Our cabinet cooling units move air through power converters and over heat exchangers. They need a centrifugal fan with its own motor, which draws air through an inlet cone and blows freely into the cabinet without a scroll housing. The fan hangs on a sheet bracket with its axis level and runs day and night. Condensation can form while it stands idle.

The cabinet provides the cone, the finger guards and the fuse, and has room for separate electrical parts. The cone can be shifted along the axis. If the wheel is blocked, the motor must not burn out; the cabinet can cut the supply on a signal from the fan. Fitters connect the fan by a flying cable, which will be tugged.

| Target or limit | Value |
|---|---|
| Volume | 20,000 a year |
| Free air delivery | at least 2,000 m³/h |
| Pressure, outlet closed | at least 600 Pa |
| Supply | 230 V, 50 Hz, single phase |
| Input power | at most 650 W |
| Diameter | at most 315 mm |
| Depth, with what enters the bracket | at most 190 mm |
| Mass | at most 8 kg |
| Bracket | 100 mm centring hole; four equally spaced M6 screws on a 115 mm circle, reaching up to 12 mm in |
| Inlet cone, outside at its end | 185 mm |
| Air temperature | −20 to +70 °C |
| Life without attention | 30,000 h |
| Balance | ISO 21940, G6.3 |
| Pull on the cable | 100 N |
| Factory cost | at most €70 |

**Design reasoning**

**Speed first, then where the motor goes**

The pressure target sets the speed. On 50 Hz an induction motor turns a little under 3,000 or 1,500 rpm. I plan for 2,680 rpm under load and a 284 mm wheel, so the rim runs at π × 0.284 × 2,680 / 60 = 40 m/s. My estimate for that wheel is about 700 Pa with the outlet closed and 2,300 m³/h free. A four-pole motor at 1,400 rpm, with the largest wheel allowed, 315 mm, reaches only 23 m/s. Pressure follows speed squared, so it would give about 230 Pa.

Forward curved blades throw the air out faster than the rim and need a scroll to turn that speed into pressure. There is no scroll here, so the blades curve backward.

The wheel needs about 1.4 N m, or 1.4 × 281 rad/s = 393 W. A standard motor of that power is about 200 mm long by itself, more than the whole depth allowed. I turn the motor inside out: the stator stands still in the middle, the rotor turns round it as a bell, and the wheel is screwed to the bell. The bell is 131 mm across and the blades start at 93.5 mm radius, which leaves 28 mm for air to turn outward.

An electronically driven motor would use less power, but 650 W doesn't demand it, and its electronics would take a large share of €70. I choose a capacitor-run induction motor, with the 14 µF capacitor in the cabinet.

**A wheel that holds itself together**

The throat is 189 mm, 2 mm clear of the cone all round. Six blades run from 93.5 to 140 mm radius on a single arc of 148 mm radius, so they can be rolled. They leave at about 25° to the rim. At the inlet they stand at 14.5°, which suits about 1,500 m³/h, two thirds of the free delivery.

Blades and back plate are 2 mm aluminium 5052-H32, the shroud 1.5 mm. The wheel's sheet weighs about 0.85 kg. Steel of equal bending stiffness would add about 0.9 kg and use up nearly all the margin under 8 kg.

Each blade weighs about 63 g with its centre at 110 mm, so it pulls outward with 0.063 × 281² × 0.110 = 550 N. Taken as a strip between the discs, it bends to about 80 MPa, against a yield near 190 MPa.

Three tabs on each edge pass through slots and are staked. That makes 36 joints with no rivets and no welding, which serves the cost. The tabs are 7 mm wide in 7.3 mm slots. All three sheet parts are stamped, and the shroud is drawn. Its throat radius of 19 mm is tight enough for the inner slots to be pierced along the axis. Its rim turns up to z = 97 mm as a stiffening lip.

**The bell is shell, cage, hub and cooling fan**

A drawn shell with a separate cage would need another fit and another joining step. Instead I die-cast the bell in A380 through and round a stamped rotor core. The metal fills 30 slots and forms a 7 mm ring at each end, so the casting is the cage. Twelve ribs stir air over the front winding head through nine open sectors. Six M5 screws on a 148 mm circle hold the wheel, and a 131.8 mm spigot centres it.

A380 conducts less than half as well as pure aluminium. I accept the slip, 320 rpm in 3,000, because the same metal must carry the wheel.

The stator is 92 mm across and 56 mm long, with 24 slots. The main phase has 540 turns, so the flux is 230 / (4.44 × 50 × 540 × 0.9) = 2.1 mWb. Half of it crosses the rotor's 11.2 × 56 mm yoke at about 1.7 T, before the winding's voltage drop is taken off. That is close to saturation, so I take no more steel out.

**Keeping a 0.4 mm gap**

Core bore and hub are machined in one chucking after casting, because the air gap is only 0.4 mm. The shaft turns in a 6002 bearing in front and a 6001 behind, 88.5 mm apart between centres. The roughly 4 kg rotor has its centre of mass between them. Both bearings are bought shielded and greased for life. The rear one locates the rotor. The front outer ring slides on a wave spring of about 50 N, which takes up the play in both.

The stator flange is one A380 die casting: mounting face, 100 mm step, terminal chamber and bearing tube. Six ribs in the chamber brace the tube against rocking. Its rim stops 2 mm short of the bell.

The stator core is pressed 0.04 mm tight onto the tube. Aluminium shrinks more than steel, so cooling by 40 K to −20 °C loses about 0.015 mm of that. Heat tightens the fit instead, and the stress this puts in the tube has yet to be worked out. A 3 mm spring pin carries the torque: 1.4 N m at 19 mm is 74 N. The fit ends at z = 48 mm, before the front bearing pocket, so it doesn't pinch the bearing.

At the hub it is the other way round: heat loosens aluminium on steel. A 0.02 mm press fit centres the hub and a 10 mm knurl holds it when hot.

**Insulation and cable**

Slots are lined with aramid paper, and the heads are laced and varnished. A bought thermal contact, which opens at 150 °C, sits in the rear head and has its own two cores in the cable. The cable leaves sideways through a rubber grommet. A glass-filled nylon clamp squeezes its 8.1 mm sheath into a 7.6 mm bore, with two beads for more grip. The earth core is left longer, so it goes taut last.

The four screws allow four positions, and condensate must not stand in the terminal chamber, which holds the mains splices. With the cable pointing down, the chamber drains through two holes in its floor, 30° to either side of the cable. About 7 mm of water can stand below them, clear of the splices and of the sheath's end. Each of the other three sides has a 3 mm drain hole. A single hole, a quarter turn from the cable, would leave two of the four positions undrained. The holes opposite the cable and opposite the spare channel pass through the plain step. They begin 3.5 mm behind the mounting face, so a bracket sheet up to that thickness leaves them open.

**Building it from both ends**

The stator is wound, laced and varnished on its own, then pressed onto the tube with its leads going ahead through two windows. The rear bearing, its circlip and the wave spring follow, then the splices, earth and clamp. Meanwhile the shaft is pressed into the bell, the bare rotor is balanced, the front bearing goes on and the staked wheel is screwed down. The rotor is pressed in from the front, with a sleeve behind the rear inner ring. Shim, circlip and cover close the back. Then the fan is balanced in its own bearings with rivets in the shroud and clips on the blades.

**Against the brief**

Diameter is met at 284 mm of 315, depth at 170 mm of 190 with the label, and mass at 7.0 kg of 8. The bracket's screws are met: four M6 threads 12 mm deep on 115 mm. The step is drawn at 100 mm, the same as its hole, and still needs a tolerance that keeps it smaller than the hole. The cone has 2 mm clearance, provided the bracket centres the fan well. The winding is laid out for the 230 V, 50 Hz supply; its current and heating are still to be measured. The volume suits the stamping and casting tools.

Still to be tested are free delivery (estimate 2,300 m³/h), closed pressure (700 Pa), input power (590 W), the temperature range, the 30,000 h life, which the grease will decide, blocked-wheel protection, the winding's insulation after condensation and the 100 N cable pull. G6.3 is reached by trimming each fan and confirmed on the balancer. Cost is not costed, and must be, against the €70, before release; the staked wheel, the one-piece bell, the plain induction motor and catalogue bearings serve it.

Some weak spots remain. One blade tab's corner may see about 150 MPa, against the sheet's 190 MPa, and its fatigue needs a sum of its own. The tightest hub fit may see about 146 MPa at 20 °C and 175 MPa at −20 °C, against a yield of 160 MPa, so the cold hub may yield: the 0.02 mm fit must be made lighter or its tolerances closer. These are estimates to test. The rotor is earthed only through its bearings, and a winding fault could make the wheel live. Before release the cabinet's designers must therefore fix the finger guards so that only a tool removes them, as they would over live parts. The shaft's 12 mm waist is meant to keep the whirl frequencies away from 45 Hz running speed and 100 Hz hum, which must be confirmed by tapping the stator flange at running speed and recording the frequencies at which the fan rings. A run-up alone ends at 45 Hz.

design.py (build123d, millimetres) builds the pieces and their assembly, and ends with product, the parts list, where each made piece names the folder of its shop programs. Its other words: bodies: what moves as one, the first standing still; joins: how the copies of a body hold; joints: a tree, each at 0 in the pose drawn; after: joints that move first; flexible: thin and springy; cables: drawn only; order: each copy with the way it comes from, and how far; show: about six seconds of the product at work; stands: false if it is held, hung or bolted down; mounted: what a wall, door or bench holds; set: formed after fitting; along: threaded on before the wire is fixed; part_of: the larger machine; in_place: wound, tied or threaded where it sits; yearly: how many are made in a year; spec: the ratings, loads, sizes and flows of such a product; turn: leaves its place by turning; harnesses: wires and cables with their ends, holds and runs, cut to length; tolerances: datums, sizes and fits that matter, by piece. Part 1 of 2:

FILE: design.py
"""Backward curved centrifugal fan with a single-phase external rotor motor.

Pieces are drawn about the fan's axis: z points to the inlet, and z = 0 is the face that carries the wheel.
"""
from math import copysign, cos, degrees, radians, sin, tan

from build123d import *


# Wheel
SHEET, SHROUD_T = 2, 1.5  # blades and back plate, shroud
WHEEL_D, PLATE_D = 284, 282
SHROUD_Z, SHROUD_SLOPE = 90, 10  # air side of the shroud at the rim
LIP_R, LIP_Z = 5, 97
THROAT_D, THROAT_Z = 189, 124
THROAT_R = 19  # tight enough to pierce the inner slots along the axis
BLADES, BLADE_Z, BLADE_CORNER = 6, 108, 4
BLADE_POINTS = (93.5, 1), (118, 38), (140, 59.5)  # radius and angle on the convex face
FRONT_TABS, REAR_TABS = (36, 70, 105), (20, 66, 111)  # from the leading edge
TAB_W, TAB_PLAY = 7, 0.3
TAB_PROUD, TAB_LEAD = 3, 1  # before staking: metal for the head and to fill the slot, and a lead-in
STAKE_L, STAKE_W, STAKE_H = 8, 3.8, 1.2
ARROW_AT, ARROW_SWEEP, ARROW_W, ARROW_HEAD, ARROW_H = 263, 17, 3, 8, 0.6
WHEEL_SCREWS, WHEEL_PCD, WHEEL_HOLE_D, SPIGOT_D, SPIGOT_PLAY = 6, 148, 5.5, 132, 0.2

# Each fan is spun and trimmed to ISO 21940 G6.3 in two planes; the places of these weights are those of one fan
TRIM_R, TRIM_D, TRIM_AT = 54, 4.2, 300  # the bell's holes, and the one that takes a screw
RIVET_R, RIVET_HOLE, RIVETS_AT, WEIGHT_AT, WEIGHT_T = 125.5, 4.1, (78.5, 253.5), 309.5, 1
TRIM_CLIP_AT, TRIM_CLIP_Z = 120, 74  # the last trim, on a blade's leading edge near either disc
TRIM_CLIP_L, TRIM_CLIP_W, TRIM_CLIP_T = 10, 15, 0.8

# Cores and windings: 1.5 N m at 2680 rpm from 230 V, 50 Hz with a 14 uF, 450 V run capacitor; 1.6 T in the rotor's yoke
CORE_Z, STACK, STATOR_D, AIR_GAP, ROTOR_D = 4, 56, 92, 0.4, 124
BORE_STOCK = 0.25  # bored out of the rotor core once the bell is cast round it
# The bell's shell, flange and ribs carry the cage's current beside the end rings: 20 ohm hot, seen from the main winding
BARS, BAR_DEPTH, BAR_W, BAR_R, SKEW = 30, 3.5, 7.5, 49, 12
SLOTS, SLOT_AT, SLOT_R, SLOT_TOP, SLOT_MOUTH = 24, 35.5, 2.8, 44, 2.4
LINER_T, CUFF = 0.25, 3  # liners and wedges stand so far out of the core
WEDGE_T, WEDGE_R, WEDGE_LAP = 0.3, 0.9, 4  # the wedge's legs lap the liner
HEAD_IN, HEAD_SPLIT, HEAD_OUT, HEAD_EDGE_R = 23, 31, 43, 3  # the main heads lie inside the auxiliary ones
HEAD_H, KNEE_H = 21, 8.5  # from the core's face: both heads, and the main coils where they turn inward
PHASE_T = 0.3  # between the two phases' heads
LACING_W, LACING_T = 1.5, 0.3
DISC_BORE, DISC_D, DISC_HOLE_D, DISC_T = 42, 91, 18, 0.5  # covers the rear head and the edges of the windows
CAP_IN, CAP_OUT, CAP_T, CAP_COLLAR = 21, 37, 1.5, 8
CAP_HOLES, CAP_HOLE_D, CAP_HOLE_R = 12, 6.5, 30.5
CONTACT_D, CONTACT_H, CONTACT_R = 9, 4, 26.6

# Rotor bell
BELL_D, BELL_RIM_D, BELL_WALL, ROTOR_FLANGE_D, END_RING = 131, 127, 2.5, 161, 7
BELL_Z, DOME_Z, DISH_Z, HUB_Z = 70, 87, 92, 98  # heights
RIBS, RIB_ROOT, RIB_TIP, RIB_SHOULDER = 12, 5, 3, (54.5, 93)
WEBS, DOME_WALL, DOME_STEP_R = 3, 3, 31.5
HUB_D, DISH_D = 37.5, 31.5
BOSS_D, BOSS_Z = 29, 69

# Shaft and bearings: ISO 15 sizes 6002 in front and 6001 behind, grooves to DIN 471 and DIN 472
FRONT_BORE, FRONT_RING_D, FRONT_D, FRONT_W, FRONT_BEARING_Z = 15, 20.4, 32, 9, 58  # its outer ring slides on the spring
REAR_BORE, REAR_RING_D, REAR_D, REAR_W, REAR_BEARING_Z = 12, 17.1, 28, 8, -30  # both rings are held both ways
FRONT_JOURNAL_D, REAR_JOURNAL_D, REAR_SEAT_D = FRONT_BORE + 0.005, REAR_BORE + 0.005, REAR_D - 0.015  # about k5 and N7
COLLAR_D, SHOULDER_D, SHOULDER_L = 18.5, 14.8, 3  # the stops of hub and front bearing, and of the rear bearing
WAIST_D = 12  # puts the rotor's two whirls well to either side of the 100 Hz hum
GROOVE_D, GROOVE_W, CLIP_T, SHAFT_END_Z, WAVE_H, SHIM_T = 11.5, 1.1, 1, -36, 1.6, 1
BORE_GROOVE_D, BORE_GROOVE_W, BORE_CLIP_T, SEAT_MOUTH_Z = 29.4, 1.3, 1.2, -34
SHAFT_HEAD_D, SHAFT_TOP_Z = 15, 94
HUB_TIGHT, KNURL_Z, KNURL_L = 0.02, 71, 10  # a light fit centres the hub; the knurl holds it when hot
CORE_TIGHT, CORE_SEAT_Z, TUBE_END_D = 0.04, 48, 37.8  # the core's grip lasts down to -20 C, and stops short of the front bearing
PIN_D, PIN_L, PIN_R, PIN_AT, PIN_Z = 3, 6, 14.5, 45, 52  # keys the core before its fit begins

# Stator flange; the cable leaves along +x
FLANGE_D, FLANGE_Z, MOUNT_Z, WALL, DRAFT, EDGE_R = 132, -9, -35, 3, 2, 2
MOUNTS, MOUNT_AT, MOUNT_PCD, MOUNT_DEPTH = 4, 45, 115, 12  # ISO metric M6 for the bracket
STEP_D, STEP_Z = 100, -46  # centres the fan in the bracket
CHAMBER_R, FLOOR_Z, TUBE_D, REAR_HUB_D = 44, -23, 38, 36
TUBE_BORE, TUBE_NECK = 29, 26  # at the front and rear shoulders
BRACES_AT, BRACE_W, BRACE_Z = (45, 90, 165), 3.5, -34  # ribs that keep the tube from rocking, to both sides
WINDOW_D, WINDOW_R, WINDOW_AT = 20, 33, 135
WEEP_R, WEEP_AT = 41, 30  # drains at the chamber's low side
EARTH_R, EARTH_AT, EARTH_Z, LUG_T, LOCK_T = 37, 45, -35, 0.8, 0.5
CHANNEL_W, SPARE_W, SPARE_DEPTH, SPARE_R, DRAIN_D, DRAIN_Z = 12, 10, 5, 48.5, 3, -40
DRAINS_AT = -90, 90, 180  # every side but the cable's, as the fan can be mounted with any of them down
CABLE_D, CABLE_Z, NOSE_W, NOSE_L = 8.1, -29, 18, 5
CLAMP_X, CLAMP_L, CLAMP_W, CLAMP_T, CLAMP_PITCH, CLAMP_BORE = 36.5, 28, 7, 4, 21, 7.6
BEAD_R, BEAD_H, BEAD_PITCH = 1, 0.4, 3  # two round beads grip the sheath without cutting it
COVER_D, COVER_T, COVER_PITCH = 92, 2.5, 40
LABEL_X, LABEL_BAR, LABEL_STEM, LABEL_T = -12, (17, 68), (48, 30), 0.1

ROTOR_POSE, STATOR_POSE, CAP_POSE, TRIM_POSE = -16, 240, 17.5, -35

ROTOR_BORE_R = STATOR_D / 2 + AIR_GAP
CORE_END_Z = CORE_Z + STACK
RING_Z = CORE_END_Z + END_RING
BORED_Z = RING_Z + 1
TUBE_Z = FRONT_BEARING_Z + FRONT_W
WAVE_Z = FRONT_BEARING_Z - WAVE_H
SHOULDER_Z = REAR_BEARING_Z + REAR_W
CLIP_Z = REAR_BEARING_Z - SHIM_T - CLIP_T
COVER_Z = STEP_Z + COVER_T
HALF_SLOT = 180 / SLOTS
TAPER = tan(radians(DRAFT))
ON_BASE = (Align.CENTER, Align.CENTER, Align.MIN)
HANGING = (Align.CENTER, Align.CENTER, Align.MAX)
OUTWARD = (Align.MIN, Align.CENTER)


def polar(r, angle):
    return r * cos(radians(angle)), r * sin(radians(angle))


BLADE_ARC = Edge.make_three_point_arc(*[polar(*p) for p in BLADE_POINTS])
WHEEL_HOLES = [polar(WHEEL_PCD / 2, 360 / WHEEL_SCREWS * i) for i in range(WHEEL_SCREWS)]
MOUNT_HOLES = [polar(MOUNT_PCD / 2, MOUNT_AT + 360 / MOUNTS * i) for i in range(MOUNTS)]
COVER_HOLES = [(0, side * COVER_PITCH / 2) for side in (1, -1)]
CLAMP_HOLES = [(CLAMP_X, side * CLAMP_PITCH / 2) for side in (1, -1)]
EARTH_HOLE = polar(EARTH_R, EARTH_AT)
WINDOWS = [polar(WINDOW_R, side * WINDOW_AT) for side in (1, -1)]
PIN_PLACE = Rot(0, 0, PIN_AT) * Pos(PIN_R, 0, PIN_Z) * Rot(0, 90, 0)
REARWARD = Rot(180, 0, 0)
CORE_FACES = [Pos(0, 0, STACK), REARWARD]
CONTACT_PLACE = Rot(0, 0, 180 - HALF_SLOT) * Pos(CONTACT_R, 0, CONTACT_D / 2 - HEAD_H) * Rot(0, 90, 0)
SHAFT_GROOVES = [(CLIP_Z + GROOVE_W, GROOVE_D), (SHOULDER_Z, GROOVE_D), (TUBE_Z, FRONT_BORE - 0.5)]  # circlip, two grinding reliefs
FLANGE_TAPS = [  # places, face, thread, tap drill, thread depth, drill depth
    (MOUNT_HOLES, MOUNT_Z, 6, 5, MOUNT_DEPTH, MOUNT_DEPTH + 4),
    (COVER_HOLES, COVER_Z, 3, 2.5, 9, 11),
    (CLAMP_HOLES, CABLE_Z, 3, 2.5, 10.5, 12),
    ([EARTH_HOLE], EARTH_Z, 4, 3.3, 8, 11),
]


def turned(*corners):
    """A solid of revolution from corners (r, z) or (r, z, fillet radius)."""
    with BuildPart() as body:
        with BuildSketch(Plane.XZ) as section:
            with BuildLine():
                Polyline([c[:2] for c in corners], close=True)
            make_face()
            for r, z, radius in (c for c in corners if len(c) == 3):
                fillet(section.vertices().sort_by_distance((r, z))[0], radius)
        revolve(axis=Axis.Z)
    return body.part


def make_ring(bore, outside, height):
    with BuildPart() as ring:
        Cylinder(outside / 2, height, align=ON_BASE)
        Hole(bore / 2)
    return ring.part


def shroud_z(r, offset):
    """Height of the shroud's cone, offset from its air side."""
    return SHROUD_Z + (WHEEL_D / 2 - r) * tan(radians(SHROUD_SLOPE)) + offset / cos(radians(SHROUD_SLOPE))


def shroud_form(offset, across=WHEEL_D):
    """The ring of space in front of the shroud, offset from its air side."""
    throat, rim = THROAT_D / 2 + offset, across / 2 - offset
    return turned((throat, THROAT_Z), (throat, shroud_z(throat, offset), THROAT_R - offset),
                  (rim, shroud_z(rim, offset), LIP_R - offset), (rim, THROAT_Z))


def on_shroud(angle):
    return Rot(0, 0, angle) * Pos(RIVET_R, 0, shroud_z(RIVET_R, SHROUD_T)) * Rot(0, SHROUD_SLOPE, 0)


def tab_places(tabs, blades=1):
    along = [s / BLADE_ARC.length for s in tabs]
    return [Rot(0, 0, 360 / blades * i) * Plane(BLADE_ARC @ u, BLADE_ARC % u, (0, 0, 1)).location * Pos(0, SHEET / 2)
            for i in range(blades) for u in along]


def make_shroud():
    with BuildPart() as shroud:
        add(shroud_form(0))
        add(shroud_form(SHROUD_T), mode=Mode.SUBTRACT)
        with Locations((0, 0, LIP_Z)):
            add(make_ring(WHEEL_D - 2 * LIP_R, WHEEL_D + 2 * LIP_R, THROAT_Z), mode=Mode.SUBTRACT)
        with Locations(tab_places(FRONT_TABS, BLADES)):
            Box(TAB_W + TAB_PLAY, SHEET + TAB_PLAY, THROAT_Z, align=ON_BASE, mode=Mode.SUBTRACT)
        with Locations([on_shroud(a) for a in (*RIVETS_AT, WEIGHT_AT)]):
            Hole(RIVET_HOLE / 2, 2 * SHROUD_T)
    return shroud.part


def arrow():
    """An emboss that points the way the wheel turns."""
    with BuildPart() as mark:
        with BuildSketch(Plane.XZ), Locations((WHEEL_PCD / 2, ARROW_H / 2)):
            Trapezoid(ARROW_W, ARROW_H, 50)
        revolve(axis=Axis.Z, revolution_arc=ARROW_SWEEP)
        with BuildSketch(), Locations((WHEEL_PCD / 2, 1)):
            Polygon((-ARROW_HEAD / 2, 0), (0, -ARROW_HEAD), (ARROW_HEAD / 2, 0), align=None)
        extrude(amount=ARROW_H, taper=40)
    return Rot(0, 0, ARROW_AT) * mark.part


def make_back_plate():
    with BuildPart() as plate:
        with BuildSketch():
            Circle(PLATE_D / 2)
            Circle(SPIGOT_D / 2, mode=Mode.SUBTRACT)
            with Locations(WHEEL_HOLES):
                Circle(WHEEL_HOLE_D / 2, mode=Mode.SUBTRACT)
            with Locations(tab_places(REAR_TABS, BLADES)):
                Rectangle(TAB_W + TAB_PLAY, SHEET + TAB_PLAY, mode=Mode.SUBTRACT)
        extrude(amount=SHEET)
        add(Pos(0, 0, SHEET) * arrow())
        add(arrow(), mode=Mode.SUBTRACT)
    return plate.part


def blade_sheet(proud):
    """The rolled blade with square edges; its tabs stand so far proud of both discs."""
    with BuildPart() as room:
        with Locations([Pos(0, 0, SHEET) * p for p in tab_places(FRONT_TABS)]):
            Box(TAB_W, TAB_W, BLADE_Z, align=ON_BASE)
        add(shroud_form(SHROUD_T + proud), mode=Mode.SUBTRACT)
        with Locations([Pos(0, 0, -proud) * p for p in tab_places(REAR_TABS)]):
            Box(TAB_W, TAB_W, TAB_W, align=ON_BASE)
        add(Pos(0, 0, SHEET) * make_ring(SPIGOT_D, PLATE_D, BLADE_Z - SHEET) - shroud_form(0, WHEEL_D + 2 * LIP_R))
    skin = Face.extrude(Pos(0, 0, -TAB_W) * BLADE_ARC, (0, 0, THROAT_Z)) & room.part
    with BuildPart() as blade:
        thicken(skin.face(), SHEET)
        fillet(blade.edges().filter_by(GeomType.LINE).group_by(Axis.Z)[-1].sort_by(Axis.Y)[0], BLADE_CORNER)
    return blade.part


def make_blade():
    with BuildPart() as blade:
        with BuildSketch(), Locations(tab_places(FRONT_TABS)):
            RectangleRounded(STAKE_L, STAKE_W, 1)
        extrude(amount=THROAT_Z)
        add(shroud_form(SHROUD_T) - shroud_form(SHROUD_T + STAKE_H), mode=Mode.INTERSECT)
        with BuildSketch(), Locations(tab_places(REAR_TABS)):
            RectangleRounded(STAKE_L, STAKE_W, 1)
        extrude(amount=-STAKE_H)
        add(blade_sheet(STAKE_H - 0.1))
    return blade.part


def make_rotor_core(stock=0):
    with BuildSketch() as slot:
        with Locations((BAR_R, 0)):
            RectangleRounded(BAR_DEPTH, BAR_W, 1.5)
    bar = Solid.extrude_linear_with_rotation(slot.face(), (0, 0, 0), (0, 0, STACK), SKEW)
    with BuildPart() as core:
        add(make_ring(2 * (ROTOR_BORE_R - stock), ROTOR_D, STACK))
        with PolarLocations(0, BARS):
            add(bar, mode=Mode.SUBTRACT)
    return core.part


def bell_room(stock=0):
    """The inside of the bell as cast, with so much stock on the end of the boss."""
    mandrel, recess = ROTOR_BORE_R - BORE_STOCK, ROTOR_D / 2 - 1
    return turned((0, -END_RING), (recess + 1, -END_RING), (recess, CORE_Z - END_RING, 1.5),
                  (ROTOR_BORE_R + 0.8, CORE_Z - END_RING), (ROTOR_BORE_R + 0.4, CORE_Z), (mandrel, CORE_Z),
                  (mandrel, CORE_END_Z), (mandrel - 0.15, RING_Z), (mandrel - 1.2, DOME_Z, 7), (BOSS_D / 2 + 1, DOME_Z, 2),
                  (BOSS_D / 2, BOSS_Z - stock), (0, BOSS_Z - stock))


def make_rotor_bell(bored=True):
    rim, spigot, flange, hub = BELL_RIM_D / 2, SPIGOT_D / 2 - SPIGOT_PLAY / 2, ROTOR_FLANGE_D / 2, HUB_D / 2
    dome, roof, half_pitch = ROTOR_BORE_R + DOME_WALL, DOME_Z + DOME_WALL, 180 / RIBS
    with BuildPart() as ribs:
        with BuildSketch(Plane.XY.offset(RING_Z)):
            with PolarLocations(0, RIBS, half_pitch):
                Polygon((hub - 2, -RIB_ROOT / 2), (dome, -RIB_ROOT / 2), (rim, -RIB_TIP / 2),
                        (rim, RIB_TIP / 2), (dome, RIB_ROOT / 2), (hub - 2, RIB_ROOT / 2), align=None)
        extrude(amount=HUB_Z - RING_Z, taper=1.3)
        add(turned((0, RING_Z), (rim - 1.5, RING_Z), (*RIB_SHOULDER, 12), (hub - 2, HUB_Z - 1), (0, HUB_Z - 1)), mode=Mode.INTERSECT)
    with BuildPart() as webs:  # the closed sectors between the vents
        with BuildSketch():
            with PolarLocations(0, WEBS):
                Polygon(polar(hub - 2, -half_pitch), polar(rim, -half_pitch), polar(rim, half_pitch), polar(hub - 2, half_pitch), align=None)
        extrude(amount=HUB_Z)
        add(turned((0, RING_Z), (dome - 0.4, RING_Z), (dome - 1.6, roof, 11), (DOME_STEP_R + 1, roof, 1),
                   (DOME_STEP_R - 1, roof + 2, 1), (0, roof + 2)), mode=Mode.INTERSECT)
    with BuildPart() as bell:
        add(turned((0, -END_RING), (flange - 1, -END_RING), (flange, 1 - END_RING), (flange, 0), (spigot, 0), (spigot, 2.5),
                   (BELL_D / 2, 3.5), (rim, BELL_Z, 1), (rim - BELL_WALL, BELL_Z, 1), (rim - BELL_WALL - 0.3, RING_Z, 1), (0, RING_Z)))
        add([ribs.part, webs.part])
        add(turned((0, RING_Z), (hub + 2, RING_Z), (hub, HUB_Z, 0.8), (DISH_D / 2, HUB_Z, 1.5), (DISH_D / 2 - 5, DISH_Z, 4), (0, DISH_Z)))
        add(bell_room(), mode=Mode.SUBTRACT)
        if bored:
            Cylinder(ROTOR_BORE_R, BORED_Z, align=ON_BASE, mode=Mode.SUBTRACT)
        add(Pos(0, 0, CORE_Z) * make_rotor_core(), mode=Mode.SUBTRACT)  # leaves the bars between the two end rings
        with PolarLocations(TRIM_R, RIBS), Locations((0, 0, CORE_END_Z)):
            Cone(TRIM_D / 2, TRIM_D / 2 + END_RING * TAPER, END_RING, align=ON_BASE, mode=Mode.SUBTRACT)
        with Locations(Pos(0, 0, DISH_Z), Pos(0, 0, BOSS_Z) * REARWARD):
            CounterSinkHole(SHAFT_HEAD_D / 2, SHAFT_HEAD_D / 2 + 0.5, counter_sink_angle=90)
        with Locations(WHEEL_HOLES):
            Hole(5 / 2)  # M5
    return bell.part


def make_shaft():  # drawn without its knurl and centre hole
    rear, front, head = REAR_JOURNAL_D / 2, FRONT_JOURNAL_D / 2, (SHAFT_HEAD_D + HUB_TIGHT) / 2
    shoulder, waist, collar = SHOULDER_D / 2, WAIST_D / 2, COLLAR_D / 2
    with BuildPart() as shaft:
        add(turned((0, SHAFT_END_Z), (rear - 0.8, SHAFT_END_Z), (rear, SHAFT_END_Z + 0.8), (rear, SHOULDER_Z), (shoulder, SHOULDER_Z),
                   (shoulder, SHOULDER_Z + SHOULDER_L), (waist, SHOULDER_Z + 2 * SHOULDER_L), (waist, FRONT_BEARING_Z - 1 - SHOULDER_L),
                   (front, FRONT_BEARING_Z - 1), (front, TUBE_Z), (collar, TUBE_Z), (collar, BOSS_Z), (head, BOSS_Z, 0.4),
                   (head, SHAFT_TOP_Z - 0.8), (head - 0.8, SHAFT_TOP_Z), (0, SHAFT_TOP_Z)))
        for z, d in SHAFT_GROOVES:
            add(Pos(0, 0, z - GROOVE_W) * make_ring(d, COLLAR_D, GROOVE_W), mode=Mode.SUBTRACT)
    return shaft.part


def slot_outline(inset, top):
    """A round-bottomed stator slot between parallel teeth."""
    r = SLOT_R - inset
    x, y = polar(r, 90 + HALF_SLOT)
    half = y + (top - SLOT_AT - x) * tan(radians(HALF_SLOT))
    with BuildSketch() as slot:
        with BuildLine():
            ThreePointArc((SLOT_AT + x, y), (SLOT_AT - r, 0), (SLOT_AT + x, -y))
            Polyline((SLOT_AT + x, -y), (top, -half), (top, half), (SLOT_AT + x, y))
        make_face()
    return slot.sketch


def make_stator_core(stock=0):
    slot = slot_outline(0, SLOT_TOP)
    with BuildPart() as core:
        with BuildSketch():
            Circle(STATOR_D / 2 + stock)
            Circle(TUBE_D / 2 - stock, mode=Mode.SUBTRACT)
            Rectangle(PIN_R + PIN_L + 0.5, PIN_D + 0.2, align=OUTWARD, mode=Mode.SUBTRACT)
            with PolarLocations(0, SLOTS, HALF_SLOT):
                add(slot, mode=Mode.SUBTRACT)
            with PolarLocations(SLOT_TOP, SLOTS, HALF_SLOT):
                Rectangle(STATOR_D / 2 - SLOT_TOP + 1, SLOT_MOUTH, align=OUTWARD, mode=Mode.SUBTRACT)
        extrude(amount=STACK)
    return core.part


def make_slot_liner():
    with BuildPart() as liner:
        with BuildSketch(Plane.XY.offset(-CUFF)):
            add(slot_outline(0, SLOT_TOP))
            add(slot_outline(LINER_T, SLOT_TOP), mode=Mode.SUBTRACT)
        extrude(amount=STACK + 2 * CUFF)
    return liner.part


def lined_slot(inset=0):
    """The room in a liner, with the wedge's round corners."""
    with BuildSketch() as room:
        add(slot_outline(LINER_T + inset, SLOT_TOP - inset))
        fillet(room.vertices().group_by(Axis.X)[-1], WEDGE_R - inset)
    return room.sketch


def wedge_section():
    with BuildSketch() as section:
        add(lined_slot())
        add(lined_slot(WEDGE_T), mode=Mode.SUBTRACT)
        Rectangle(2 * (SLOT_TOP - WEDGE_LAP), STATOR_D, mode=Mode.SUBTRACT)
    return section.sketch


def make_slot_wedge():
    with BuildPart() as wedge:
        with BuildSketch(Plane.XY.offset(-CUFF)):
            add(wedge_section())
        extrude(amount=STACK + 2 * CUFF)
    return wedge.part


def head_section(grow=0):
    """Both winding heads as they are laced, over the core's face."""
    with BuildSketch() as section:
        with Locations((HEAD_IN - grow, CUFF - grow)):
            Rectangle(HEAD_OUT - HEAD_IN + 2 * grow, HEAD_H - CUFF + 2 * grow, align=Align.MIN)
        fillet(section.vertices().sort_by_distance((HEAD_OUT, HEAD_H))[0], HEAD_EDGE_R + grow)
    return section.sketch


def main_head(grow=0):
    """The main coils turn inward over two opposite quarters of the core, and run round over its yoke."""
    with BuildPart() as head:
        with BuildSketch(Plane.XY.offset(CUFF)):
            with PolarLocations(0, 2, -45), Locations((-grow, -grow)):
                Rectangle(STATOR_D, STATOR_D, align=Align.MIN)
            Circle(HEAD_SPLIT)
            Circle(HEAD_OUT - PHASE_T + grow, mode=Mode.INTERSECT)
        extrude(amount=KNEE_H - CUFF + grow)
        with Locations((0, 0, CUFF)):
            Cylinder(HEAD_SPLIT + grow, HEAD_H - CUFF, align=ON_BASE)
        Cylinder(HEAD_IN, HEAD_H, align=ON_BASE, mode=Mode.SUBTRACT)
    return head.part


def make_phase_separator():
    with BuildPart() as separator:
        add(main_head(PHASE_T))
        add(main_head(), mode=Mode.SUBTRACT)
    return separator.part


def phase(head, angle):
    """One two-pole phase: two opposite belts of six slots about that angle, joined by a head at each end."""
    coil_side = lined_slot() - wedge_section()
    with BuildPart() as winding:
        with BuildSketch(Plane.XY.offset(-CUFF)), PolarLocations(0, 2, angle), PolarLocations(0, SLOTS // 4, HALF_SLOT - 45, 90):
            add(coil_side)
        extrude(amount=STACK + 2 * CUFF)
        with Locations(CORE_FACES):
            add(head)
    return winding.part


def make_main_winding():
    with BuildPart() as winding:
        add(phase(main_head(), 0))
        with BuildSketch(Plane(CONTACT_PLACE)), Locations((CONTACT_D / 2, 0)):  # the contact lies where the coils part
            SlotCenterToCenter(CONTACT_D, CONTACT_D)
        extrude(amount=HEAD_SPLIT - CONTACT_R + PHASE_T, mode=Mode.SUBTRACT)
    return winding.part


def make_auxiliary_winding():
    with BuildPart() as head:
        with BuildSketch(Plane.XZ):
            add(head_section())
        revolve(axis=Axis.Z)
        add(main_head(PHASE_T), mode=Mode.SUBTRACT)
    return phase(head.part, 90)


def make_lacing():
    """A stitch round the heads over every tooth, and the run that links them."""
    with BuildPart() as lacing:
        with BuildSketch(*[Plane.XZ.rotated((0, 0, 360 / SLOTS * i)) for i in range(SLOTS)]):
            add(head_section(LACING_T))
        extrude(amount=LACING_W / 2, both=True)
        with Locations((0, 0, HEAD_H / 2)):
            add(make_ring(2 * HEAD_SPLIT, 2 * HEAD_OUT + LACING_T, LACING_W))
        with BuildSketch(Plane.XZ):
            add(head_section())
        revolve(axis=Axis.Z, mode=Mode.SUBTRACT)
    return lacing.part


def make_end_disc():
    with BuildPart() as disc:
        add(make_ring(DISC_BORE, DISC_D, DISC_T))
        with Locations(WINDOWS):
            Hole(DISC_HOLE_D / 2)
    return disc.part


def make_winding_cap():
    with BuildPart() as cap:
        add(turned((CAP_IN, CAP_T), (CAP_IN + 0.2, -CAP_COLLAR), (CAP_IN + CAP_T, -CAP_COLLAR), (CAP_IN + CAP_T + 0.2, 0, 0.8),
                   (CAP_OUT, 0), (CAP_OUT - 0.1, 2 * CAP_T), (CAP_OUT - CAP_T, 2 * CAP_T), (CAP_OUT - CAP_T - 0.1, CAP_T, 0.5)))
        with PolarLocations(CAP_HOLE_R, CAP_HOLES):
            Hole(CAP_HOLE_D / 2)
    return cap.part


def flange_body(stock=0):
    """The stator flange before drilling, with so much stock on the mounting face and the step."""
    rim, step, tube, seat = FLANGE_D / 2, STEP_D / 2 + stock, (TUBE_D + CORE_TIGHT) / 2, FRONT_D / 2
    face, back, floor, bore = MOUNT_Z - stock, MOUNT_Z + WALL, FLOOR_Z + WALL, TUBE_BORE / 2
    hub, end = REAR_HUB_D / 2, TUBE_END_D / 2
    with BuildPart() as boss:  # runs into the outer wall
        with BuildSketch(Plane.XY.offset(back)) as outline:
            Rectangle(12.5, 12.5)
            fillet(outline.vertices().group_by(Axis.X)[0], 6)
        extrude(amount=MOUNT_DEPTH + 5, taper=1.5)
    with BuildPart() as body:
        add(turned((rim, FLANGE_Z), (rim, FLANGE_Z - WALL), (rim - 0.5, face, EDGE_R), (step + stock / 2, face), (step, STEP_Z + 1), (step - 1, STEP_Z),
                   (COVER_D / 2 + 0.6, STEP_Z), (COVER_D / 2 + 0.4, COVER_Z), (CHAMBER_R + 0.7, COVER_Z), (CHAMBER_R, FLOOR_Z, 1),
                   (hub + 0.7, FLOOR_Z, 1), (hub, COVER_Z), (0, COVER_Z), (0, TUBE_Z), (end - 0.5, TUBE_Z), (end, TUBE_Z - 1.5),
                   (end, CORE_SEAT_Z + 1), (tube, CORE_SEAT_Z), (tube, CORE_Z), (tube + 1, CORE_Z), (tube + 1.5, floor, 1.5), (CHAMBER_R + WALL, floor, 2),
                   (CHAMBER_R + WALL + 0.6, back, 1.5), (rim - WALL - 0.8, back, 1.5), (rim - WALL, FLANGE_Z)))
        with PolarLocations(MOUNT_PCD / 2, MOUNTS, MOUNT_AT):
            add(boss.part)
        with BuildSketch(Plane.XY.offset(back)), PolarLocations(CHAMBER_R + 1, MOUNTS, MOUNT_AT):  # ties each boss to the chamber
            Rectangle(MOUNT_PCD / 2 - CHAMBER_R, BRACE_W + 1, align=OUTWARD)
        extrude(amount=floor - back - EDGE_R - 0.5, taper=DRAFT)
        with BuildSketch(Plane.XY.offset(FLOOR_Z)):
            with Locations([Rot(0, 0, side * angle) * Pos(hub - 1, 0) for angle in BRACES_AT for side in (1, -1)]):
                Rectangle(CHAMBER_R - hub + WALL, BRACE_W, align=OUTWARD)
        extrude(amount=BRACE_Z - FLOOR_Z, taper=DRAFT)
        for angle, width, z in ((0, CHANNEL_W, floor), (-90, SPARE_W, back + SPARE_DEPTH)):  # metal under both channels
            with BuildSketch(Plane.XY.offset(back)):
                with PolarLocations(CHAMBER_R + 0.5, 1, angle):
                    Rectangle(rim - CHAMBER_R - 2, width + 2 * WALL + 1, align=OUTWARD)
            extrude(amount=z - back, taper=DRAFT)
        for places, z, r in ((COVER_HOLES, COVER_Z, 3.5), ([EARTH_HOLE], EARTH_Z, 4)):
            with Locations([(*p, z) for p in places]):
                Cone(r, r + 0.6, FLOOR_Z - z + 1, align=ON_BASE)
        with BuildSketch(Plane.XY.offset(FLOOR_Z)):  # cradle under the cable clamp
            with Locations((CLAMP_X, 0)):
                SlotOverall(CLAMP_L + 0.5, CLAMP_W + 0.5, rotation=90)
        extrude(amount=CABLE_Z - FLOOR_Z, taper=DRAFT)
        with Locations((CLAMP_X, 0, CABLE_Z)):
            Cylinder(CLAMP_BORE / 2, CLAMP_W + 2, rotation=(0, 90, 0), mode=Mode.SUBTRACT)
        for angle, width, r, z in ((0, CHANNEL_W, CHAMBER_R - 2, FLOOR_Z), (-90, SPARE_W, SPARE_R, MOUNT_Z + SPARE_DEPTH)):
            with BuildSketch(Plane.XY.offset(z)):  # the cable's channel, and a spare one that stays shut
                with PolarLocations(r, 1, angle):
                    Rectangle(rim, width, align=OUTWARD)
            extrude(amount=STEP_Z - z, taper=-DRAFT, mode=Mode.SUBTRACT)
        with Locations([(*p, FLOOR_Z) for p in WINDOWS]):  # for the leads
            Cone(WINDOW_D / 2 - 0.3, WINDOW_D / 2, WALL, align=ON_BASE, mode=Mode.SUBTRACT)
        with Locations([(*polar(WEEP_R, side * WEEP_AT), FLOOR_Z) for side in (1, -1)]):
            Cone(DRAIN_D / 2 + 0.3, DRAIN_D / 2 + 0.6, WALL, align=ON_BASE, mode=Mode.SUBTRACT)
        add(turned((0, COVER_Z), (REAR_D / 2 + 0.8, COVER_Z), (REAR_D / 2 + 0.4, SEAT_MOUTH_Z - 1),
                   (REAR_SEAT_D / 2, SEAT_MOUTH_Z), (REAR_SEAT_D / 2, SHOULDER_Z), (TUBE_NECK / 2, SHOULDER_Z),
                   (bore, WAVE_Z), (seat, WAVE_Z), (seat, TUBE_Z - 0.5), (seat + 0.5, TUBE_Z), (0, TUBE_Z)), mode=Mode.SUBTRACT)
    return body.part


def make_stator_flange():
    with BuildPart() as flange:
        add(flange_body())
        with Locations((0, 0, REAR_BEARING_Z - BORE_GROOVE_W)):
            Cylinder(BORE_GROOVE_D / 2, BORE_GROOVE_W, align=ON_BASE, mode=Mode.SUBTRACT)
        for places, z, thread, drill, thread_depth, drill_depth in FLANGE_TAPS:
            with Locations([(*p, z) for p in places]):
                Cylinder(thread / 2, thread_depth, align=ON_BASE, mode=Mode.SUBTRACT)
                Cylinder(drill / 2, drill_depth, align=ON_BASE, mode=Mode.SUBTRACT)
        with Locations([Rot(0, 0, a) * Pos(SPARE_R, 0, DRAIN_Z) * Rot(0, 90, 0) for a in DRAINS_AT]):  # let condensate out at the side that is down
            Hole(DRAIN_D / 2, 2 * WALL)
        with Locations(PIN_PLACE):
            Hole(PIN_D / 2, PIN_L)
    return flange.part


def make_grommet():
    """Keeps the cable off the channel's edges; the open motor has no seal."""
    inner, outer = CHAMBER_R - 3.5, FLANGE_D / 2 + 0.2
    with BuildPart() as grommet:
        with BuildSketch(Plane.XZ):
            Polygon((inner, FLOOR_Z), (inner, COVER_Z), (COVER_D / 2 + 0.5, COVER_Z), (COVER_D / 2 + 0.5, STEP_Z + 0.5), (STEP_D / 2 - 0.5, STEP_Z + 0.5),
                    (STEP_D / 2 - 0.5, MOUNT_Z), (outer, MOUNT_Z), (outer, FLOOR_Z), align=None)
        extrude(amount=CHANNEL_W, both=True)
        with BuildSketch(Plane.XY.offset(FLOOR_Z)):
            Rectangle(2 * FLANGE_D, CHANNEL_W)
        extrude(amount=STEP_Z - FLOOR_Z, taper=-DRAFT, mode=Mode.INTERSECT)
        for x, length, width in ((inner, 1.5, NOSE_W - 2), (outer, NOSE_L, NOSE_W)):  # a lip inside the wall, the nose outside
            with BuildSketch(Plane.YZ.offset(x)):
                with Locations((0, CABLE_Z)):
                    RectangleRounded(width, FLOOR_Z - MOUNT_Z, 1.5)
            extrude(amount=length)
        fillet(grommet.faces().sort_by(Axis.X)[-1].edges(), 1)
        with Locations(Pos(outer, 0, CABLE_Z) * Rot(0, 90, 0)):
            Hole(CABLE_D / 2)
    return grommet.part


def make_cable_clamp():
    with BuildPart() as clamp:
        Cylinder(CLAMP_BORE / 2 + CLAMP_T, CLAMP_L, rotation=(0, 90, 0))
        Box(CLAMP_L, CLAMP_L + 1, CLAMP_T, align=ON_BASE)
        with BuildSketch():
            SlotOverall(CLAMP_L, CLAMP_W, rotation=90)
        extrude(amount=CLAMP_BORE + CLAMP_T, taper=3, mode=Mode.INTERSECT)
        Cylinder(CLAMP_BORE / 2, CLAMP_L, rotation=(0, 90, 0), mode=Mode.SUBTRACT)
        with Locations((0, 0, CLAMP_BORE / 2 + BEAD_R - BEAD_H)), GridLocations(BEAD_PITCH, 0, 2, 1):
            Cylinder(BEAD_R, CLAMP_BORE, rotation=(90, 0, 0))
        with GridLocations(0, CLAMP_PITCH, 1, 2):
            Hole(3.4 / 2)
    return clamp.part


def make_terminal_cover():
    collar = REAR_D / 2 + 0.1  # keeps dust out of the bearing tube
    with BuildPart() as cover:
        add(turned((0, 0), (COVER_D / 2 - 0.1, 0), (COVER_D / 2, COVER_T), (collar + 0.2, COVER_T, 0.4), (collar, COVER_T + 3),
                   (collar - 1.2, COVER_T + 3), (collar - 1.4, COVER_T, 0.6), (0, COVER_T)))
        with Locations([Pos(*p) * Rot(180, 0, 0) for p in COVER_HOLES]):
            CounterSinkHole(3.4 / 2, 6.72 / 2, COVER_T, 90)
    return cover.part


def make_rating_label():
    with BuildPart() as label:
        with BuildSketch() as outline:
            Rectangle(*LABEL_BAR, align=(Align.MAX, Align.CENTER))
            Rectangle(*LABEL_STEM, align=OUTWARD)
            fillet(outline.vertices(), 1)
        extrude(amount=LABEL_T)
    return label.part


def make_screw(d, length, head_d, head_h, slotted=False):
    with BuildPart() as screw:
        add(turned((0, -length), (d / 2, -length), (d / 2, 0), (head_d / 2, 0), (head_d / 2, head_h, head_h / 3), (0, head_h)))
        with BuildSketch(Plane.XY.offset(head_h)):
            with PolarLocations(0, 1 if slotted else 4):
                Rectangle(head_d if slotted else d, d / 4)
        extrude(amount=-head_h / 2, mode=Mode.SUBTRACT)
    return screw.part


def make_wheel_screw():
    with BuildPart() as screw:
        add(turned((0, -8), (2.5, -8), (2.5, 0), (5.9, 0), (5.9, 1, 0.5), (4.7, 1), (4.4, 2.8, 1.4), (0, 2.8)))
        with BuildSketch(Plane.XY.offset(1)):
            RegularPolygon(1.5, 6, major_radius=False)
        extrude(amount=2, mode=Mode.SUBTRACT)
    return screw.part


def make_cover_screw():
    with BuildPart() as screw:
        add(turned((0, -10), (1.5, -10), (1.5, -1.86), (3.36, 0), (0, 0)))
        with BuildSketch():
            RegularPolygon(1, 6, major_radius=False)
        extrude(amount=-1.3, mode=Mode.SUBTRACT)
    return screw.part


def make_rivet(grip):
    return turned((1.2, 1.7), (1.2, -grip - 4), (2.1, -grip - 4), (3, -grip - 1, 1), (2.7, -grip), (2, -grip), (2, 0),
                  (4.2, 0), (4.2, 0.6), (2.6, 1.7, 3))


def make_wave_washer():
    thickness = 0.4
    wave = (WAVE_H - thickness) / 2
    edges = [Edge.make_spline([(*polar(d / 2, a), wave + wave * cos(radians(3 * a))) for a in range(0, 360, 10)], periodic=True)
             for d in (26.4, 31.6)]
    with BuildPart() as washer:
        extrude(Face.make_surface_from_curves(*edges), thickness, dir=(0, 0, 1))
    return washer.part


def make_circlip():
    with BuildPart() as clip:
        with BuildSketch():
            with Locations((0, 0.35)):
                Circle(7.2)
            with Locations((0, -6)):
                RectangleRounded(10, 5, 1.5)
                Rectangle(3.3, 6, mode=Mode.SUBTRACT)
            Circle(GROOVE_D / 2, mode=Mode.SUBTRACT)
            with Locations((-3.3, -6.6), (3.3, -6.6)):
                Circle(0.85, mode=Mode.SUBTRACT)
        extrude(amount=CLIP_T)
    return clip.part


def make_bore_circlip():
    with BuildPart() as clip:
        with BuildSketch():
            Circle(BORE_GROOVE_D / 2)
            with Locations((0, -0.6)):
                Circle(12.4, mode=Mode.SUBTRACT)
            with Locations((-4.7, -11.1), (4.7, -11.1)):
                Circle(2.2)
                Circle(1, mode=Mode.SUBTRACT)
            Rectangle(5.4, BORE_GROOVE_D, align=(Align.CENTER, Align.MAX), mode=Mode.SUBTRACT)
        extrude(amount=BORE_CLIP_T)
    return clip.part


def make_thermal_contact():
    return turned((0, 0), (CONTACT_D / 2, 0), (CONTACT_D / 2, CONTACT_H, 1), (0, CONTACT_H))


def make_balance_clip():
    r = BLADE_ARC.radius - SHEET / 2
    legs, gap = (CenterArc((0, r), r, -90, degrees(length / r)) for length in (TRIM_CLIP_L, 2 * TRIM_CLIP_L))
    with BuildPart() as clip:
        with BuildSketch():
            SlotArc(legs, SHEET + 2 * TRIM_CLIP_T)
            SlotArc(gap, SHEET, mode=Mode.SUBTRACT)
        extrude(amount=TRIM_CLIP_W)
    return clip.part

FAN = Location((0, 0, WHEEL_D / 2), (90, 0, 0))
ROTOR, STATOR = FAN * Rot(0, 0, ROTOR_POSE), FAN * Rot(0, 0, STATOR_POSE)
CORE = STATOR * Pos(0, 0, CORE_Z) * Rot(0, 0, PIN_AT)

if __name__ == "__main__":
    blade, liner, wedge, separator, lacing = make_blade(), make_slot_liner(), make_slot_wedge(), make_phase_separator(), make_lacing()
    wheel_screw, cover_screw, clamp_screw, rivet = make_wheel_screw(), make_cover_screw(), make_screw(3, 10, 5.6, 2.4), make_rivet(SHROUD_T)
    assembly = Compound(children=[
        STATOR * make_stator_flange(),  # Stator flange-1
        STATOR * PIN_PLACE * make_ring(1.8, PIN_D, PIN_L),  # Core pin-1
        CORE * make_stator_core(),  # Stator core-1
        *[CORE * p * liner for p in PolarLocations(0, SLOTS, HALF_SLOT)],  # Slot liner
        *[CORE * p * wedge for p in PolarLocations(0, SLOTS, HALF_SLOT)],  # Slot wedge
        CORE * make_main_winding(),  # Main winding-1
        CORE * make_auxiliary_winding(),  # Auxiliary winding-1
        *[CORE * p * separator for p in CORE_FACES],  # Phase separator
        *[CORE * p * lacing for p in CORE_FACES],  # Lacing
        CORE * CONTACT_PLACE * make_thermal_contact(),  # Thermal contact-1
        STATOR * Pos(0, 0, CORE_END_Z + HEAD_H + LACING_T) * Rot(0, 0, CAP_POSE) * make_winding_cap(),  # Winding cap-1
        STATOR * Pos(0, 0, CORE_Z - HEAD_H - LACING_T - DISC_T) * make_end_disc(),  # End disc-1
        STATOR * Pos(0, 0, WAVE_Z) * make_wave_washer(),  # Wave washer-1
        STATOR * Pos(0, 0, FRONT_BEARING_Z) * make_ring(FRONT_RING_D + 0.6, FRONT_D, FRONT_W),  # Bearing outer ring-1
        ROTOR * Pos(0, 0, FRONT_BEARING_Z) * make_ring(FRONT_BORE, FRONT_RING_D, FRONT_W),  # Bearing inner ring-1
        STATOR * Pos(0, 0, REAR_BEARING_Z) * make_ring(REAR_RING_D + 0.6, REAR_D, REAR_W),  # Rear bearing outer ring-1
        ROTOR * Pos(0, 0, REAR_BEARING_Z) * make_ring(REAR_BORE, REAR_RING_D, REAR_W),  # Rear bearing inner ring-1
        STATOR * Pos(0, 0, REAR_BEARING_Z - BORE_CLIP_T) * make_bore_circlip(),  # Bore circlip-1
        STATOR * make_grommet(),  # Grommet-1
        STATOR * Pos(CLAMP_X, 0, CABLE_Z) * REARWARD * make_cable_clamp(),  # Cable clamp-1
        *[STATOR * Pos(*p, CABLE_Z - CLAMP_T) * REARWARD * clamp_screw for p in CLAMP_HOLES],  # Clamp screw
        STATOR * Pos(*EARTH_HOLE, EARTH_Z - LUG_T) * REARWARD * make_ring(4.3, 8, LOCK_T),  # Earth washer-1
        STATOR * Pos(*EARTH_HOLE, EARTH_Z - LUG_T - LOCK_T) * REARWARD * make_screw(4, 8, 8, 3.1),  # Earth screw-1
        STATOR * Pos(0, 0, STEP_Z) * make_terminal_cover(),  # Terminal cover-1
        *[STATOR * Pos(*p, STEP_Z) * REARWARD * cover_screw for p in COVER_HOLES],  # Cover screw
        STATOR * Pos(LABEL_X, 0, STEP_Z) * REARWARD * make_rating_label(),  # Rating label-1
        ROTOR * make_rotor_bell(),  # Rotor bell-1
        ROTOR * Pos(0, 0, CORE_Z) * make_rotor_core(),  # Rotor core-1
        ROTOR * make_shaft(),  # Shaft-1
        ROTOR * Pos(0, 0, CLIP_Z + CLIP_T) * make_ring(REAR_BORE + 0.06, 18, SHIM_T),  # Shim ring-1
        ROTOR * Pos(0, 0, CLIP_Z) * make_circlip(),  # Circlip-1
        ROTOR * make_back_plate(),  # Back plate-1
        *[ROTOR * p * blade for p in PolarLocations(0, BLADES)],  # Blade
        ROTOR * make_shroud(),  # Shroud-1
        *[ROTOR * Pos(*p, SHEET) * wheel_screw for p in WHEEL_HOLES],  # Wheel screw
        *[ROTOR * on_shroud(a) * rivet for a in RIVETS_AT],  # Balance rivet
        ROTOR * on_shroud(WEIGHT_AT) * make_ring(4.3, 12, WEIGHT_T),  # Balance washer-1
        ROTOR * on_shroud(WEIGHT_AT) * Pos(0, 0, WEIGHT_T) * make_rivet(SHROUD_T + WEIGHT_T),  # Washer rivet-1
        ROTOR * Pos(*polar(TRIM_R, TRIM_AT), RING_Z) * Rot(0, 0, TRIM_POSE) * make_screw(5, 6, 8.5, 3.3, slotted=True),  # Balance screw-1
        ROTOR * Rot(0, 0, TRIM_CLIP_AT) * Pos(0, 0, TRIM_CLIP_Z) * tab_places([0])[0] * make_balance_clip(),  # Balance clip-1
    ])


def copies(name, count):
    return [f"{name}-{i + 1}" for i in range(count)]


def point(r, angle, z):
    """A point on the stator, in the product's frame."""
    return list((STATOR * Pos(*polar(r, angle), z)).position)


def radial(angle):
    x, z = polar(1, STATOR_POSE + angle)
    return [x, 0, z]


def put(names, way, travel):
    return {"put": names, "from": way, "travel": travel}


def off_shroud(angle):
    return list((ROTOR * on_shroud(angle)).z_axis.direction)


def bearing(size, grams):
    """One ring of a shielded motor bearing; its tight seats take up the extra clearance of C3."""
    return {"bought": f"BEARING {size} 2Z C3, greased for life, polyurea -40 to 160 C",
            "material": "bearing steel 100Cr6", "finish": "ground steel", "grams": grams}


FRONT, REAR = [0, -1, 0], [0, 1, 0]
blades, liners, wedges = copies("Blade", BLADES), copies("Slot liner", SLOTS), copies("Slot wedge", SLOTS)
wheel_screws, inner_rings = copies("Wheel screw", WHEEL_SCREWS), ["Bearing inner ring-1", "Rear bearing inner ring-1"]
PAINT, VARNISH = "#b9bba8 paint", "#33241c paint"  # the second is impregnating varnish
PAPER = "white plastic"  # the insulation is class F, 155 C: aramid paper on a polyester core
LEAD_R, LEAD_Z, SPLICE_Z = CONTACT_R + CONTACT_H / 2, CORE_Z - HEAD_H, (BRACE_Z + COVER_Z) / 2
SPLICES = {"main": (29.5, -80), "aux": (29.5, 95), "contact": (38, -80)}  # radius and angle in the chamber
CORES = [  # net, colour, its end in the motor, its free end, amps
    ("U1", "brown", "main.1", "supply.1", 1.5), ("U2", "blue", "main.2", "supply.2", 1.5),
    ("Z1", "black", "aux.1", "capacitor.1", 1.6), ("Z2", "grey", "aux.2", "capacitor.2", 1.6),
    ("TK1", "white", "contact.1", "trip.1", 2.6), ("TK2", "white", "contact.2", "trip.2", 2.6),
    ("PE", "green-yellow", "earth.1", "ground.1", 0),  # the rotor meets earth only through its bearings
]
CABLE_OUT = [[-66, 29, 30], [-95, 5, 9], [-93, -41, 5], [-65, -91, 5]]  # looped as delivered; the fitter leads it away
CABLE_BACK = [[78, -58, 5], [90, -13, 6], [108, 20, 26]]


def splice(name, way):
    """Two insulated crimp splices side by side; way is 1 toward the windows, -1 toward the cable."""
    r, angle = SPLICES[name]
    return {"by": "splice", "at": point(r, angle, SPLICE_Z), "along": radial(angle + way * copysign(90, angle))}


def stator_leads(name, piece, by, r, angle, length):
    """Two leads, joined under sleeves before the heads are laced and varnished; they pass a window before they are spliced."""
    return {"name": f"{name.capitalize()} leads", "after": "Thermal contact-1",
            "ends": {"head": {"on": piece, "by": by, "at": point(r, angle, LEAD_Z), "out": REAR},
                     name: {**splice(name, 1), "mates": f"Lead.{name}", "after": "Grommet-1"}},
            "runs": [["head", length, name]],
            "wires": [[net, end.replace(name, "head"), end, f"0.75 mm2 silicone {colour}", amps]
                      for net, colour, end, _, amps in CORES if end.startswith(name)]}


product = {
    "name": "Backward curved centrifugal fan with external rotor motor",
    "yearly": 20000,
    "pieces": {
        "Shroud": {"folder": "shroud", "material": "aluminium 5052-H32", "finish": "aluminium"},
        "Blade": {"folder": "blade", "material": "aluminium 5052-H32", "finish": "aluminium", "set": True},
        "Back plate": {"folder": "back_plate", "material": "aluminium 5052-H32", "finish": "aluminium"},
        "Rotor bell": {"folder": "rotor_bell", "material": "aluminium A380", "finish": PAINT},  # its cage is sized for this alloy
        "Rotor core": {"folder": "rotor_core", "material": "electrical steel M400-50A", "finish": "steel"},
        "Shaft": {"folder": "shaft", "material": "steel C45", "finish": PAINT},  # only its front end is painted
        "Stator flange": {"folder": "stator_flange", "material": "aluminium A380", "finish": PAINT},
        "Stator core": {"folder": "stator_core", "material": "electrical steel M400-50A", "finish": "steel"},
        "Slot liner": {"folder": "slot_liner", "material": "aramid paper", "finish": PAPER},
        "Slot wedge": {"folder": "slot_wedge", "material": "aramid paper", "finish": PAPER},
        "Phase separator": {"folder": "phase_separator", "material": "fabric", "finish": PAPER},  # class F varnished glass cloth
        "End disc": {"folder": "end_disc", "material": "aramid paper", "finish": PAPER},
        "Main winding": {"folder": "main_winding", "material": "copper winding", "finish": VARNISH},
        "Auxiliary winding": {"folder": "auxiliary_winding", "material": "copper winding", "finish": VARNISH},
        "Winding cap": {"folder": "winding_cap", "material": "PA6-GF30 V0", "finish": "#b9b8a4 plastic"},
        "Terminal cover": {"folder": "terminal_cover", "material": "PA6-GF30 V0", "finish": "#b9bba8 plastic"},
        "Cable clamp": {"folder": "cable_clamp", "material": "PA6-GF30 V0", "finish": "black plastic"},
        "Grommet": {"folder": "grommet", "material": "rubber EPDM", "finish": "#b8b09c rubber"},
        "Rating label": {"folder": "rating_label", "material": "polyester film", "finish": "white plastic"},
        "Thermal contact": {"bought": "bimetal thermal cut-out 150 C, opens when hot, 250 V 6.3 A, with leads",
                            "material": "steel", "finish": "white plastic", "grams": 2},
        "Lacing": {"bought": "flat braided polyester lacing twine 1.5 x 0.3, class F", "material": "fabric", "finish": "#cfc8b4 plastic",
                   "grams": 1, "flexible": True},
        "Core pin": {"bought": "spring pin ISO 8752 3 x 6", "material": "spring steel", "finish": "blackened spring steel", "grams": 0.2},
        "Bearing outer ring": bearing(6002, 20),  # drawn without balls and shields
        "Bearing inner ring": bearing(6002, 10),
        "Rear bearing outer ring": bearing(6001, 15),
        "Rear bearing inner ring": bearing(6001, 7),
        "Wave washer": {"bought": "wave spring washer for bearing 6201, 31.6 x 26.4 x 0.4, 50 N", "material": "spring steel",
                        "finish": "bright steel", "grams": 0.7, "flexible": True},  # for any bearing 32 across
        "Shim ring": {"bought": "shim ring 12 x 18 x 1, steel, DIN 988", "material": "steel", "finish": "steel", "grams": 1.1},
        "Circlip": {"bought": "shaft circlip DIN 471 12 x 1, groove 11.5 x 1.1", "material": "spring steel",
                    "finish": "blackened spring steel", "grams": 0.5},
        "Bore circlip": {"bought": "bore circlip DIN 472 28 x 1.2, groove 29.4 x 1.3", "material": "spring steel",
                         "finish": "blackened spring steel", "grams": 1.8},
        "Wheel screw": {"bought": "flanged button head screw M5x8, thread lock", "material": "steel", "finish": "zinc steel", "grams": 3,
                        "threads": [{"male": True, "d": 5, "pitch": 0.8, "from": [0, 0, 0], "to": [0, 0, -8]}]},
        "Balance screw": {"bought": "slotted cheese head thread-cutting screw M5x6, DIN 7513", "material": "steel", "finish": PAINT,
                          "grams": 2, "threads": [{"male": True, "d": 5, "pitch": -0.8, "from": [0, 0, 0], "to": [0, 0, -6]}]},
        "Balance rivet": {"bought": "blind rivet 4 x 6, dome, aluminium, grip 1 to 3", "material": "aluminium", "finish": "aluminium", "grams": 0.3, "set": True},
        "Washer rivet": {"bought": "blind rivet 4 x 6, dome, aluminium, grip 1 to 3", "material": "aluminium", "finish": "aluminium", "grams": 0.3, "set": True},
        "Balance washer": {"bought": "large or penny washer ISO7093 M4, 12 x 1, zinc steel", "material": "steel", "finish": "zinc steel", "grams": 0.8},
        "Balance clip": {"bought": "fan balancing clip 2.5 g, for 2 mm blades", "material": "spring steel", "finish": "zinc steel", "grams": 2.5},
        "Clamp screw": {"bought": "ISO7045 M3x10 thread lock"},
        "Cover screw": {"bought": "ISO10642 M3x10 thread lock"},
        "Earth screw": {"bought": "ISO7045 M4x8"},
        "Earth washer": {"bought": "serrated lock washer DIN 6798 A M4, 4.3 x 8 x 0.5",  # drawn without its teeth
                         "material": "spring steel", "finish": "zinc steel", "grams": 0.2},
    },
    "bodies": {
        "stator": ["Stator flange-1"],
        "rotor": ["Rotor bell-1", "Rotor core-1", "Shaft-1", "Shim ring-1", "Circlip-1", *inner_rings, "Back plate-1", *blades, "Shroud-1",
                  *wheel_screws, *copies("Balance rivet", 2), "Balance washer-1", "Washer rivet-1", "Balance screw-1", "Balance clip-1"],
    },
    "joins": [
        *[[b, disc, "stake"] for b in blades for disc in ("Back plate-1", "Shroud-1")],
        ["Rotor bell-1", "Rotor core-1", "overmould"],
        *[[r, "Shroud-1", "stake"] for r in (*copies("Balance rivet", 2), "Washer rivet-1")],  # pulled; the mandrel's stub stays in
        ["Balance clip-1", blades[TRIM_CLIP_AT * BLADES // 360], "clamp"],
        ["Shaft-1", "Rotor bell-1", "press"],
        ["Circlip-1", "Shaft-1", "snap"], ["Bore circlip-1", "Stator flange-1", "snap"],  # sprung in with pliers
        *[[ring, "Shaft-1", "press"] for ring in inner_rings],
        ["Rear bearing outer ring-1", "Stator flange-1", "press"],
        ["Stator core-1", "Stator flange-1", "press"], ["Core pin-1", "Stator flange-1", "press"],
        *[[tape, "Auxiliary winding-1", "tie"] for tape in copies("Lacing", 2)],
        *[[liner, "Stator core-1", "glue"] for liner in liners],  # varnish, as in all the wound stator
        *[[wedge, liner, "glue"] for wedge, liner in zip(wedges, liners)],
        [liners[SLOTS // 4], "Auxiliary winding-1", "glue"],
        *[[name, "Main winding-1", "glue"] for name in (liners[0], *copies("Phase separator", 2), "Thermal contact-1")],
        ["Winding cap-1", "Lacing-1", "glue"], ["End disc-1", "Lacing-2", "glue"],
        ["Rating label-1", "Terminal cover-1", "glue"],
    ],
    "joints": [{"name": "wheel", "type": "hinge", "on": "stator", "moves": "rotor", "at": point(0, 0, 0), "axis": REAR}],
    "order": [
        {"group": "wound stator", "steps": [
            {"put": ["Stator core-1"]},
            put(liners, FRONT, 75),
            put(wedges, FRONT, 75),  # they go in with the coils, which are wound on formers and drawn in
            {"put": ["Main winding-1"], "in_place": "wound"},
            put(["Phase separator-1"], FRONT, 30),
            put(["Phase separator-2"], REAR, 30),
            {"put": ["Auxiliary winding-1"], "in_place": "wound"},
            put(["Thermal contact-1"], REAR, 20),
            {"put": copies("Lacing", 2), "in_place": "tied"},  # over the contact and the leads' sleeved joints
            put(["Winding cap-1"], FRONT, 20),
            put(["End disc-1"], REAR, 20)]},  # then it is varnished, baked and flash-tested
        {"group": "impeller", "steps": [
            {"put": ["Back plate-1"]},
            put(blades, FRONT, 20),
            put(["Shroud-1"], FRONT, 40)]},
        {"group": "rotor", "steps": [
            {"put": ["Rotor core-1"]},
            put(["Rotor bell-1"], FRONT, 75),  # cast through and round the core
            put(["Shaft-1"], REAR, 115),  # pressed home to its collar
            put(["Balance screw-1"], FRONT, 40),  # the bare rotor is balanced first
            put(["Bearing outer ring-1", "Bearing inner ring-1"], REAR, 115),
            put(["@impeller"], FRONT, 115),
            put(wheel_screws, FRONT, 140)]},
        {"put": ["Stator flange-1"]},
        put(["Core pin-1"], radial(PIN_AT), 10),
        put(["@wound stator"], FRONT, 105),  # its leads go ahead through the windows
        put(["Rear bearing outer ring-1", "Rear bearing inner ring-1"], REAR, 40),
        put(["Bore circlip-1"], REAR, 30),
        put(["Wave washer-1"], FRONT, 40),
        put(["Grommet-1"], REAR, 30),
        put(["Cable clamp-1", "Earth washer-1"], REAR, 30),
        put([*copies("Clamp screw", 2), "Earth screw-1"], REAR, 30),
        put(["@rotor"], FRONT, 135),  # pressed home to the shaft's shoulder; a sleeve backs the rear inner ring
        put(["Shim ring-1"], REAR, 30),
        put(["Circlip-1"], REAR, 30),
        put(["Terminal cover-1"], REAR, 20),
        put(copies("Cover screw", 2), REAR, 20),
        # On the balancer the fan runs in its own bearings; the shroud is drilled where it shows, and clips trim what is left
        *[put([name], off_shroud(a), 40) for name, a in zip(copies("Balance rivet", 2), RIVETS_AT)],
        put(["Balance washer-1"], off_shroud(WEIGHT_AT), 40),
        put(["Washer rivet-1"], off_shroud(WEIGHT_AT), 40),
        {"put": ["Balance clip-1"], "turn": {"at": list((ROTOR * Rot(0, 0, TRIM_CLIP_AT) * Pos(BLADE_ARC.arc_center)).position),
                                             "axis": REAR, "angle": 10}, "from": FRONT, "travel": 60},
        put(["Rating label-1"], REAR, 10),
    ],
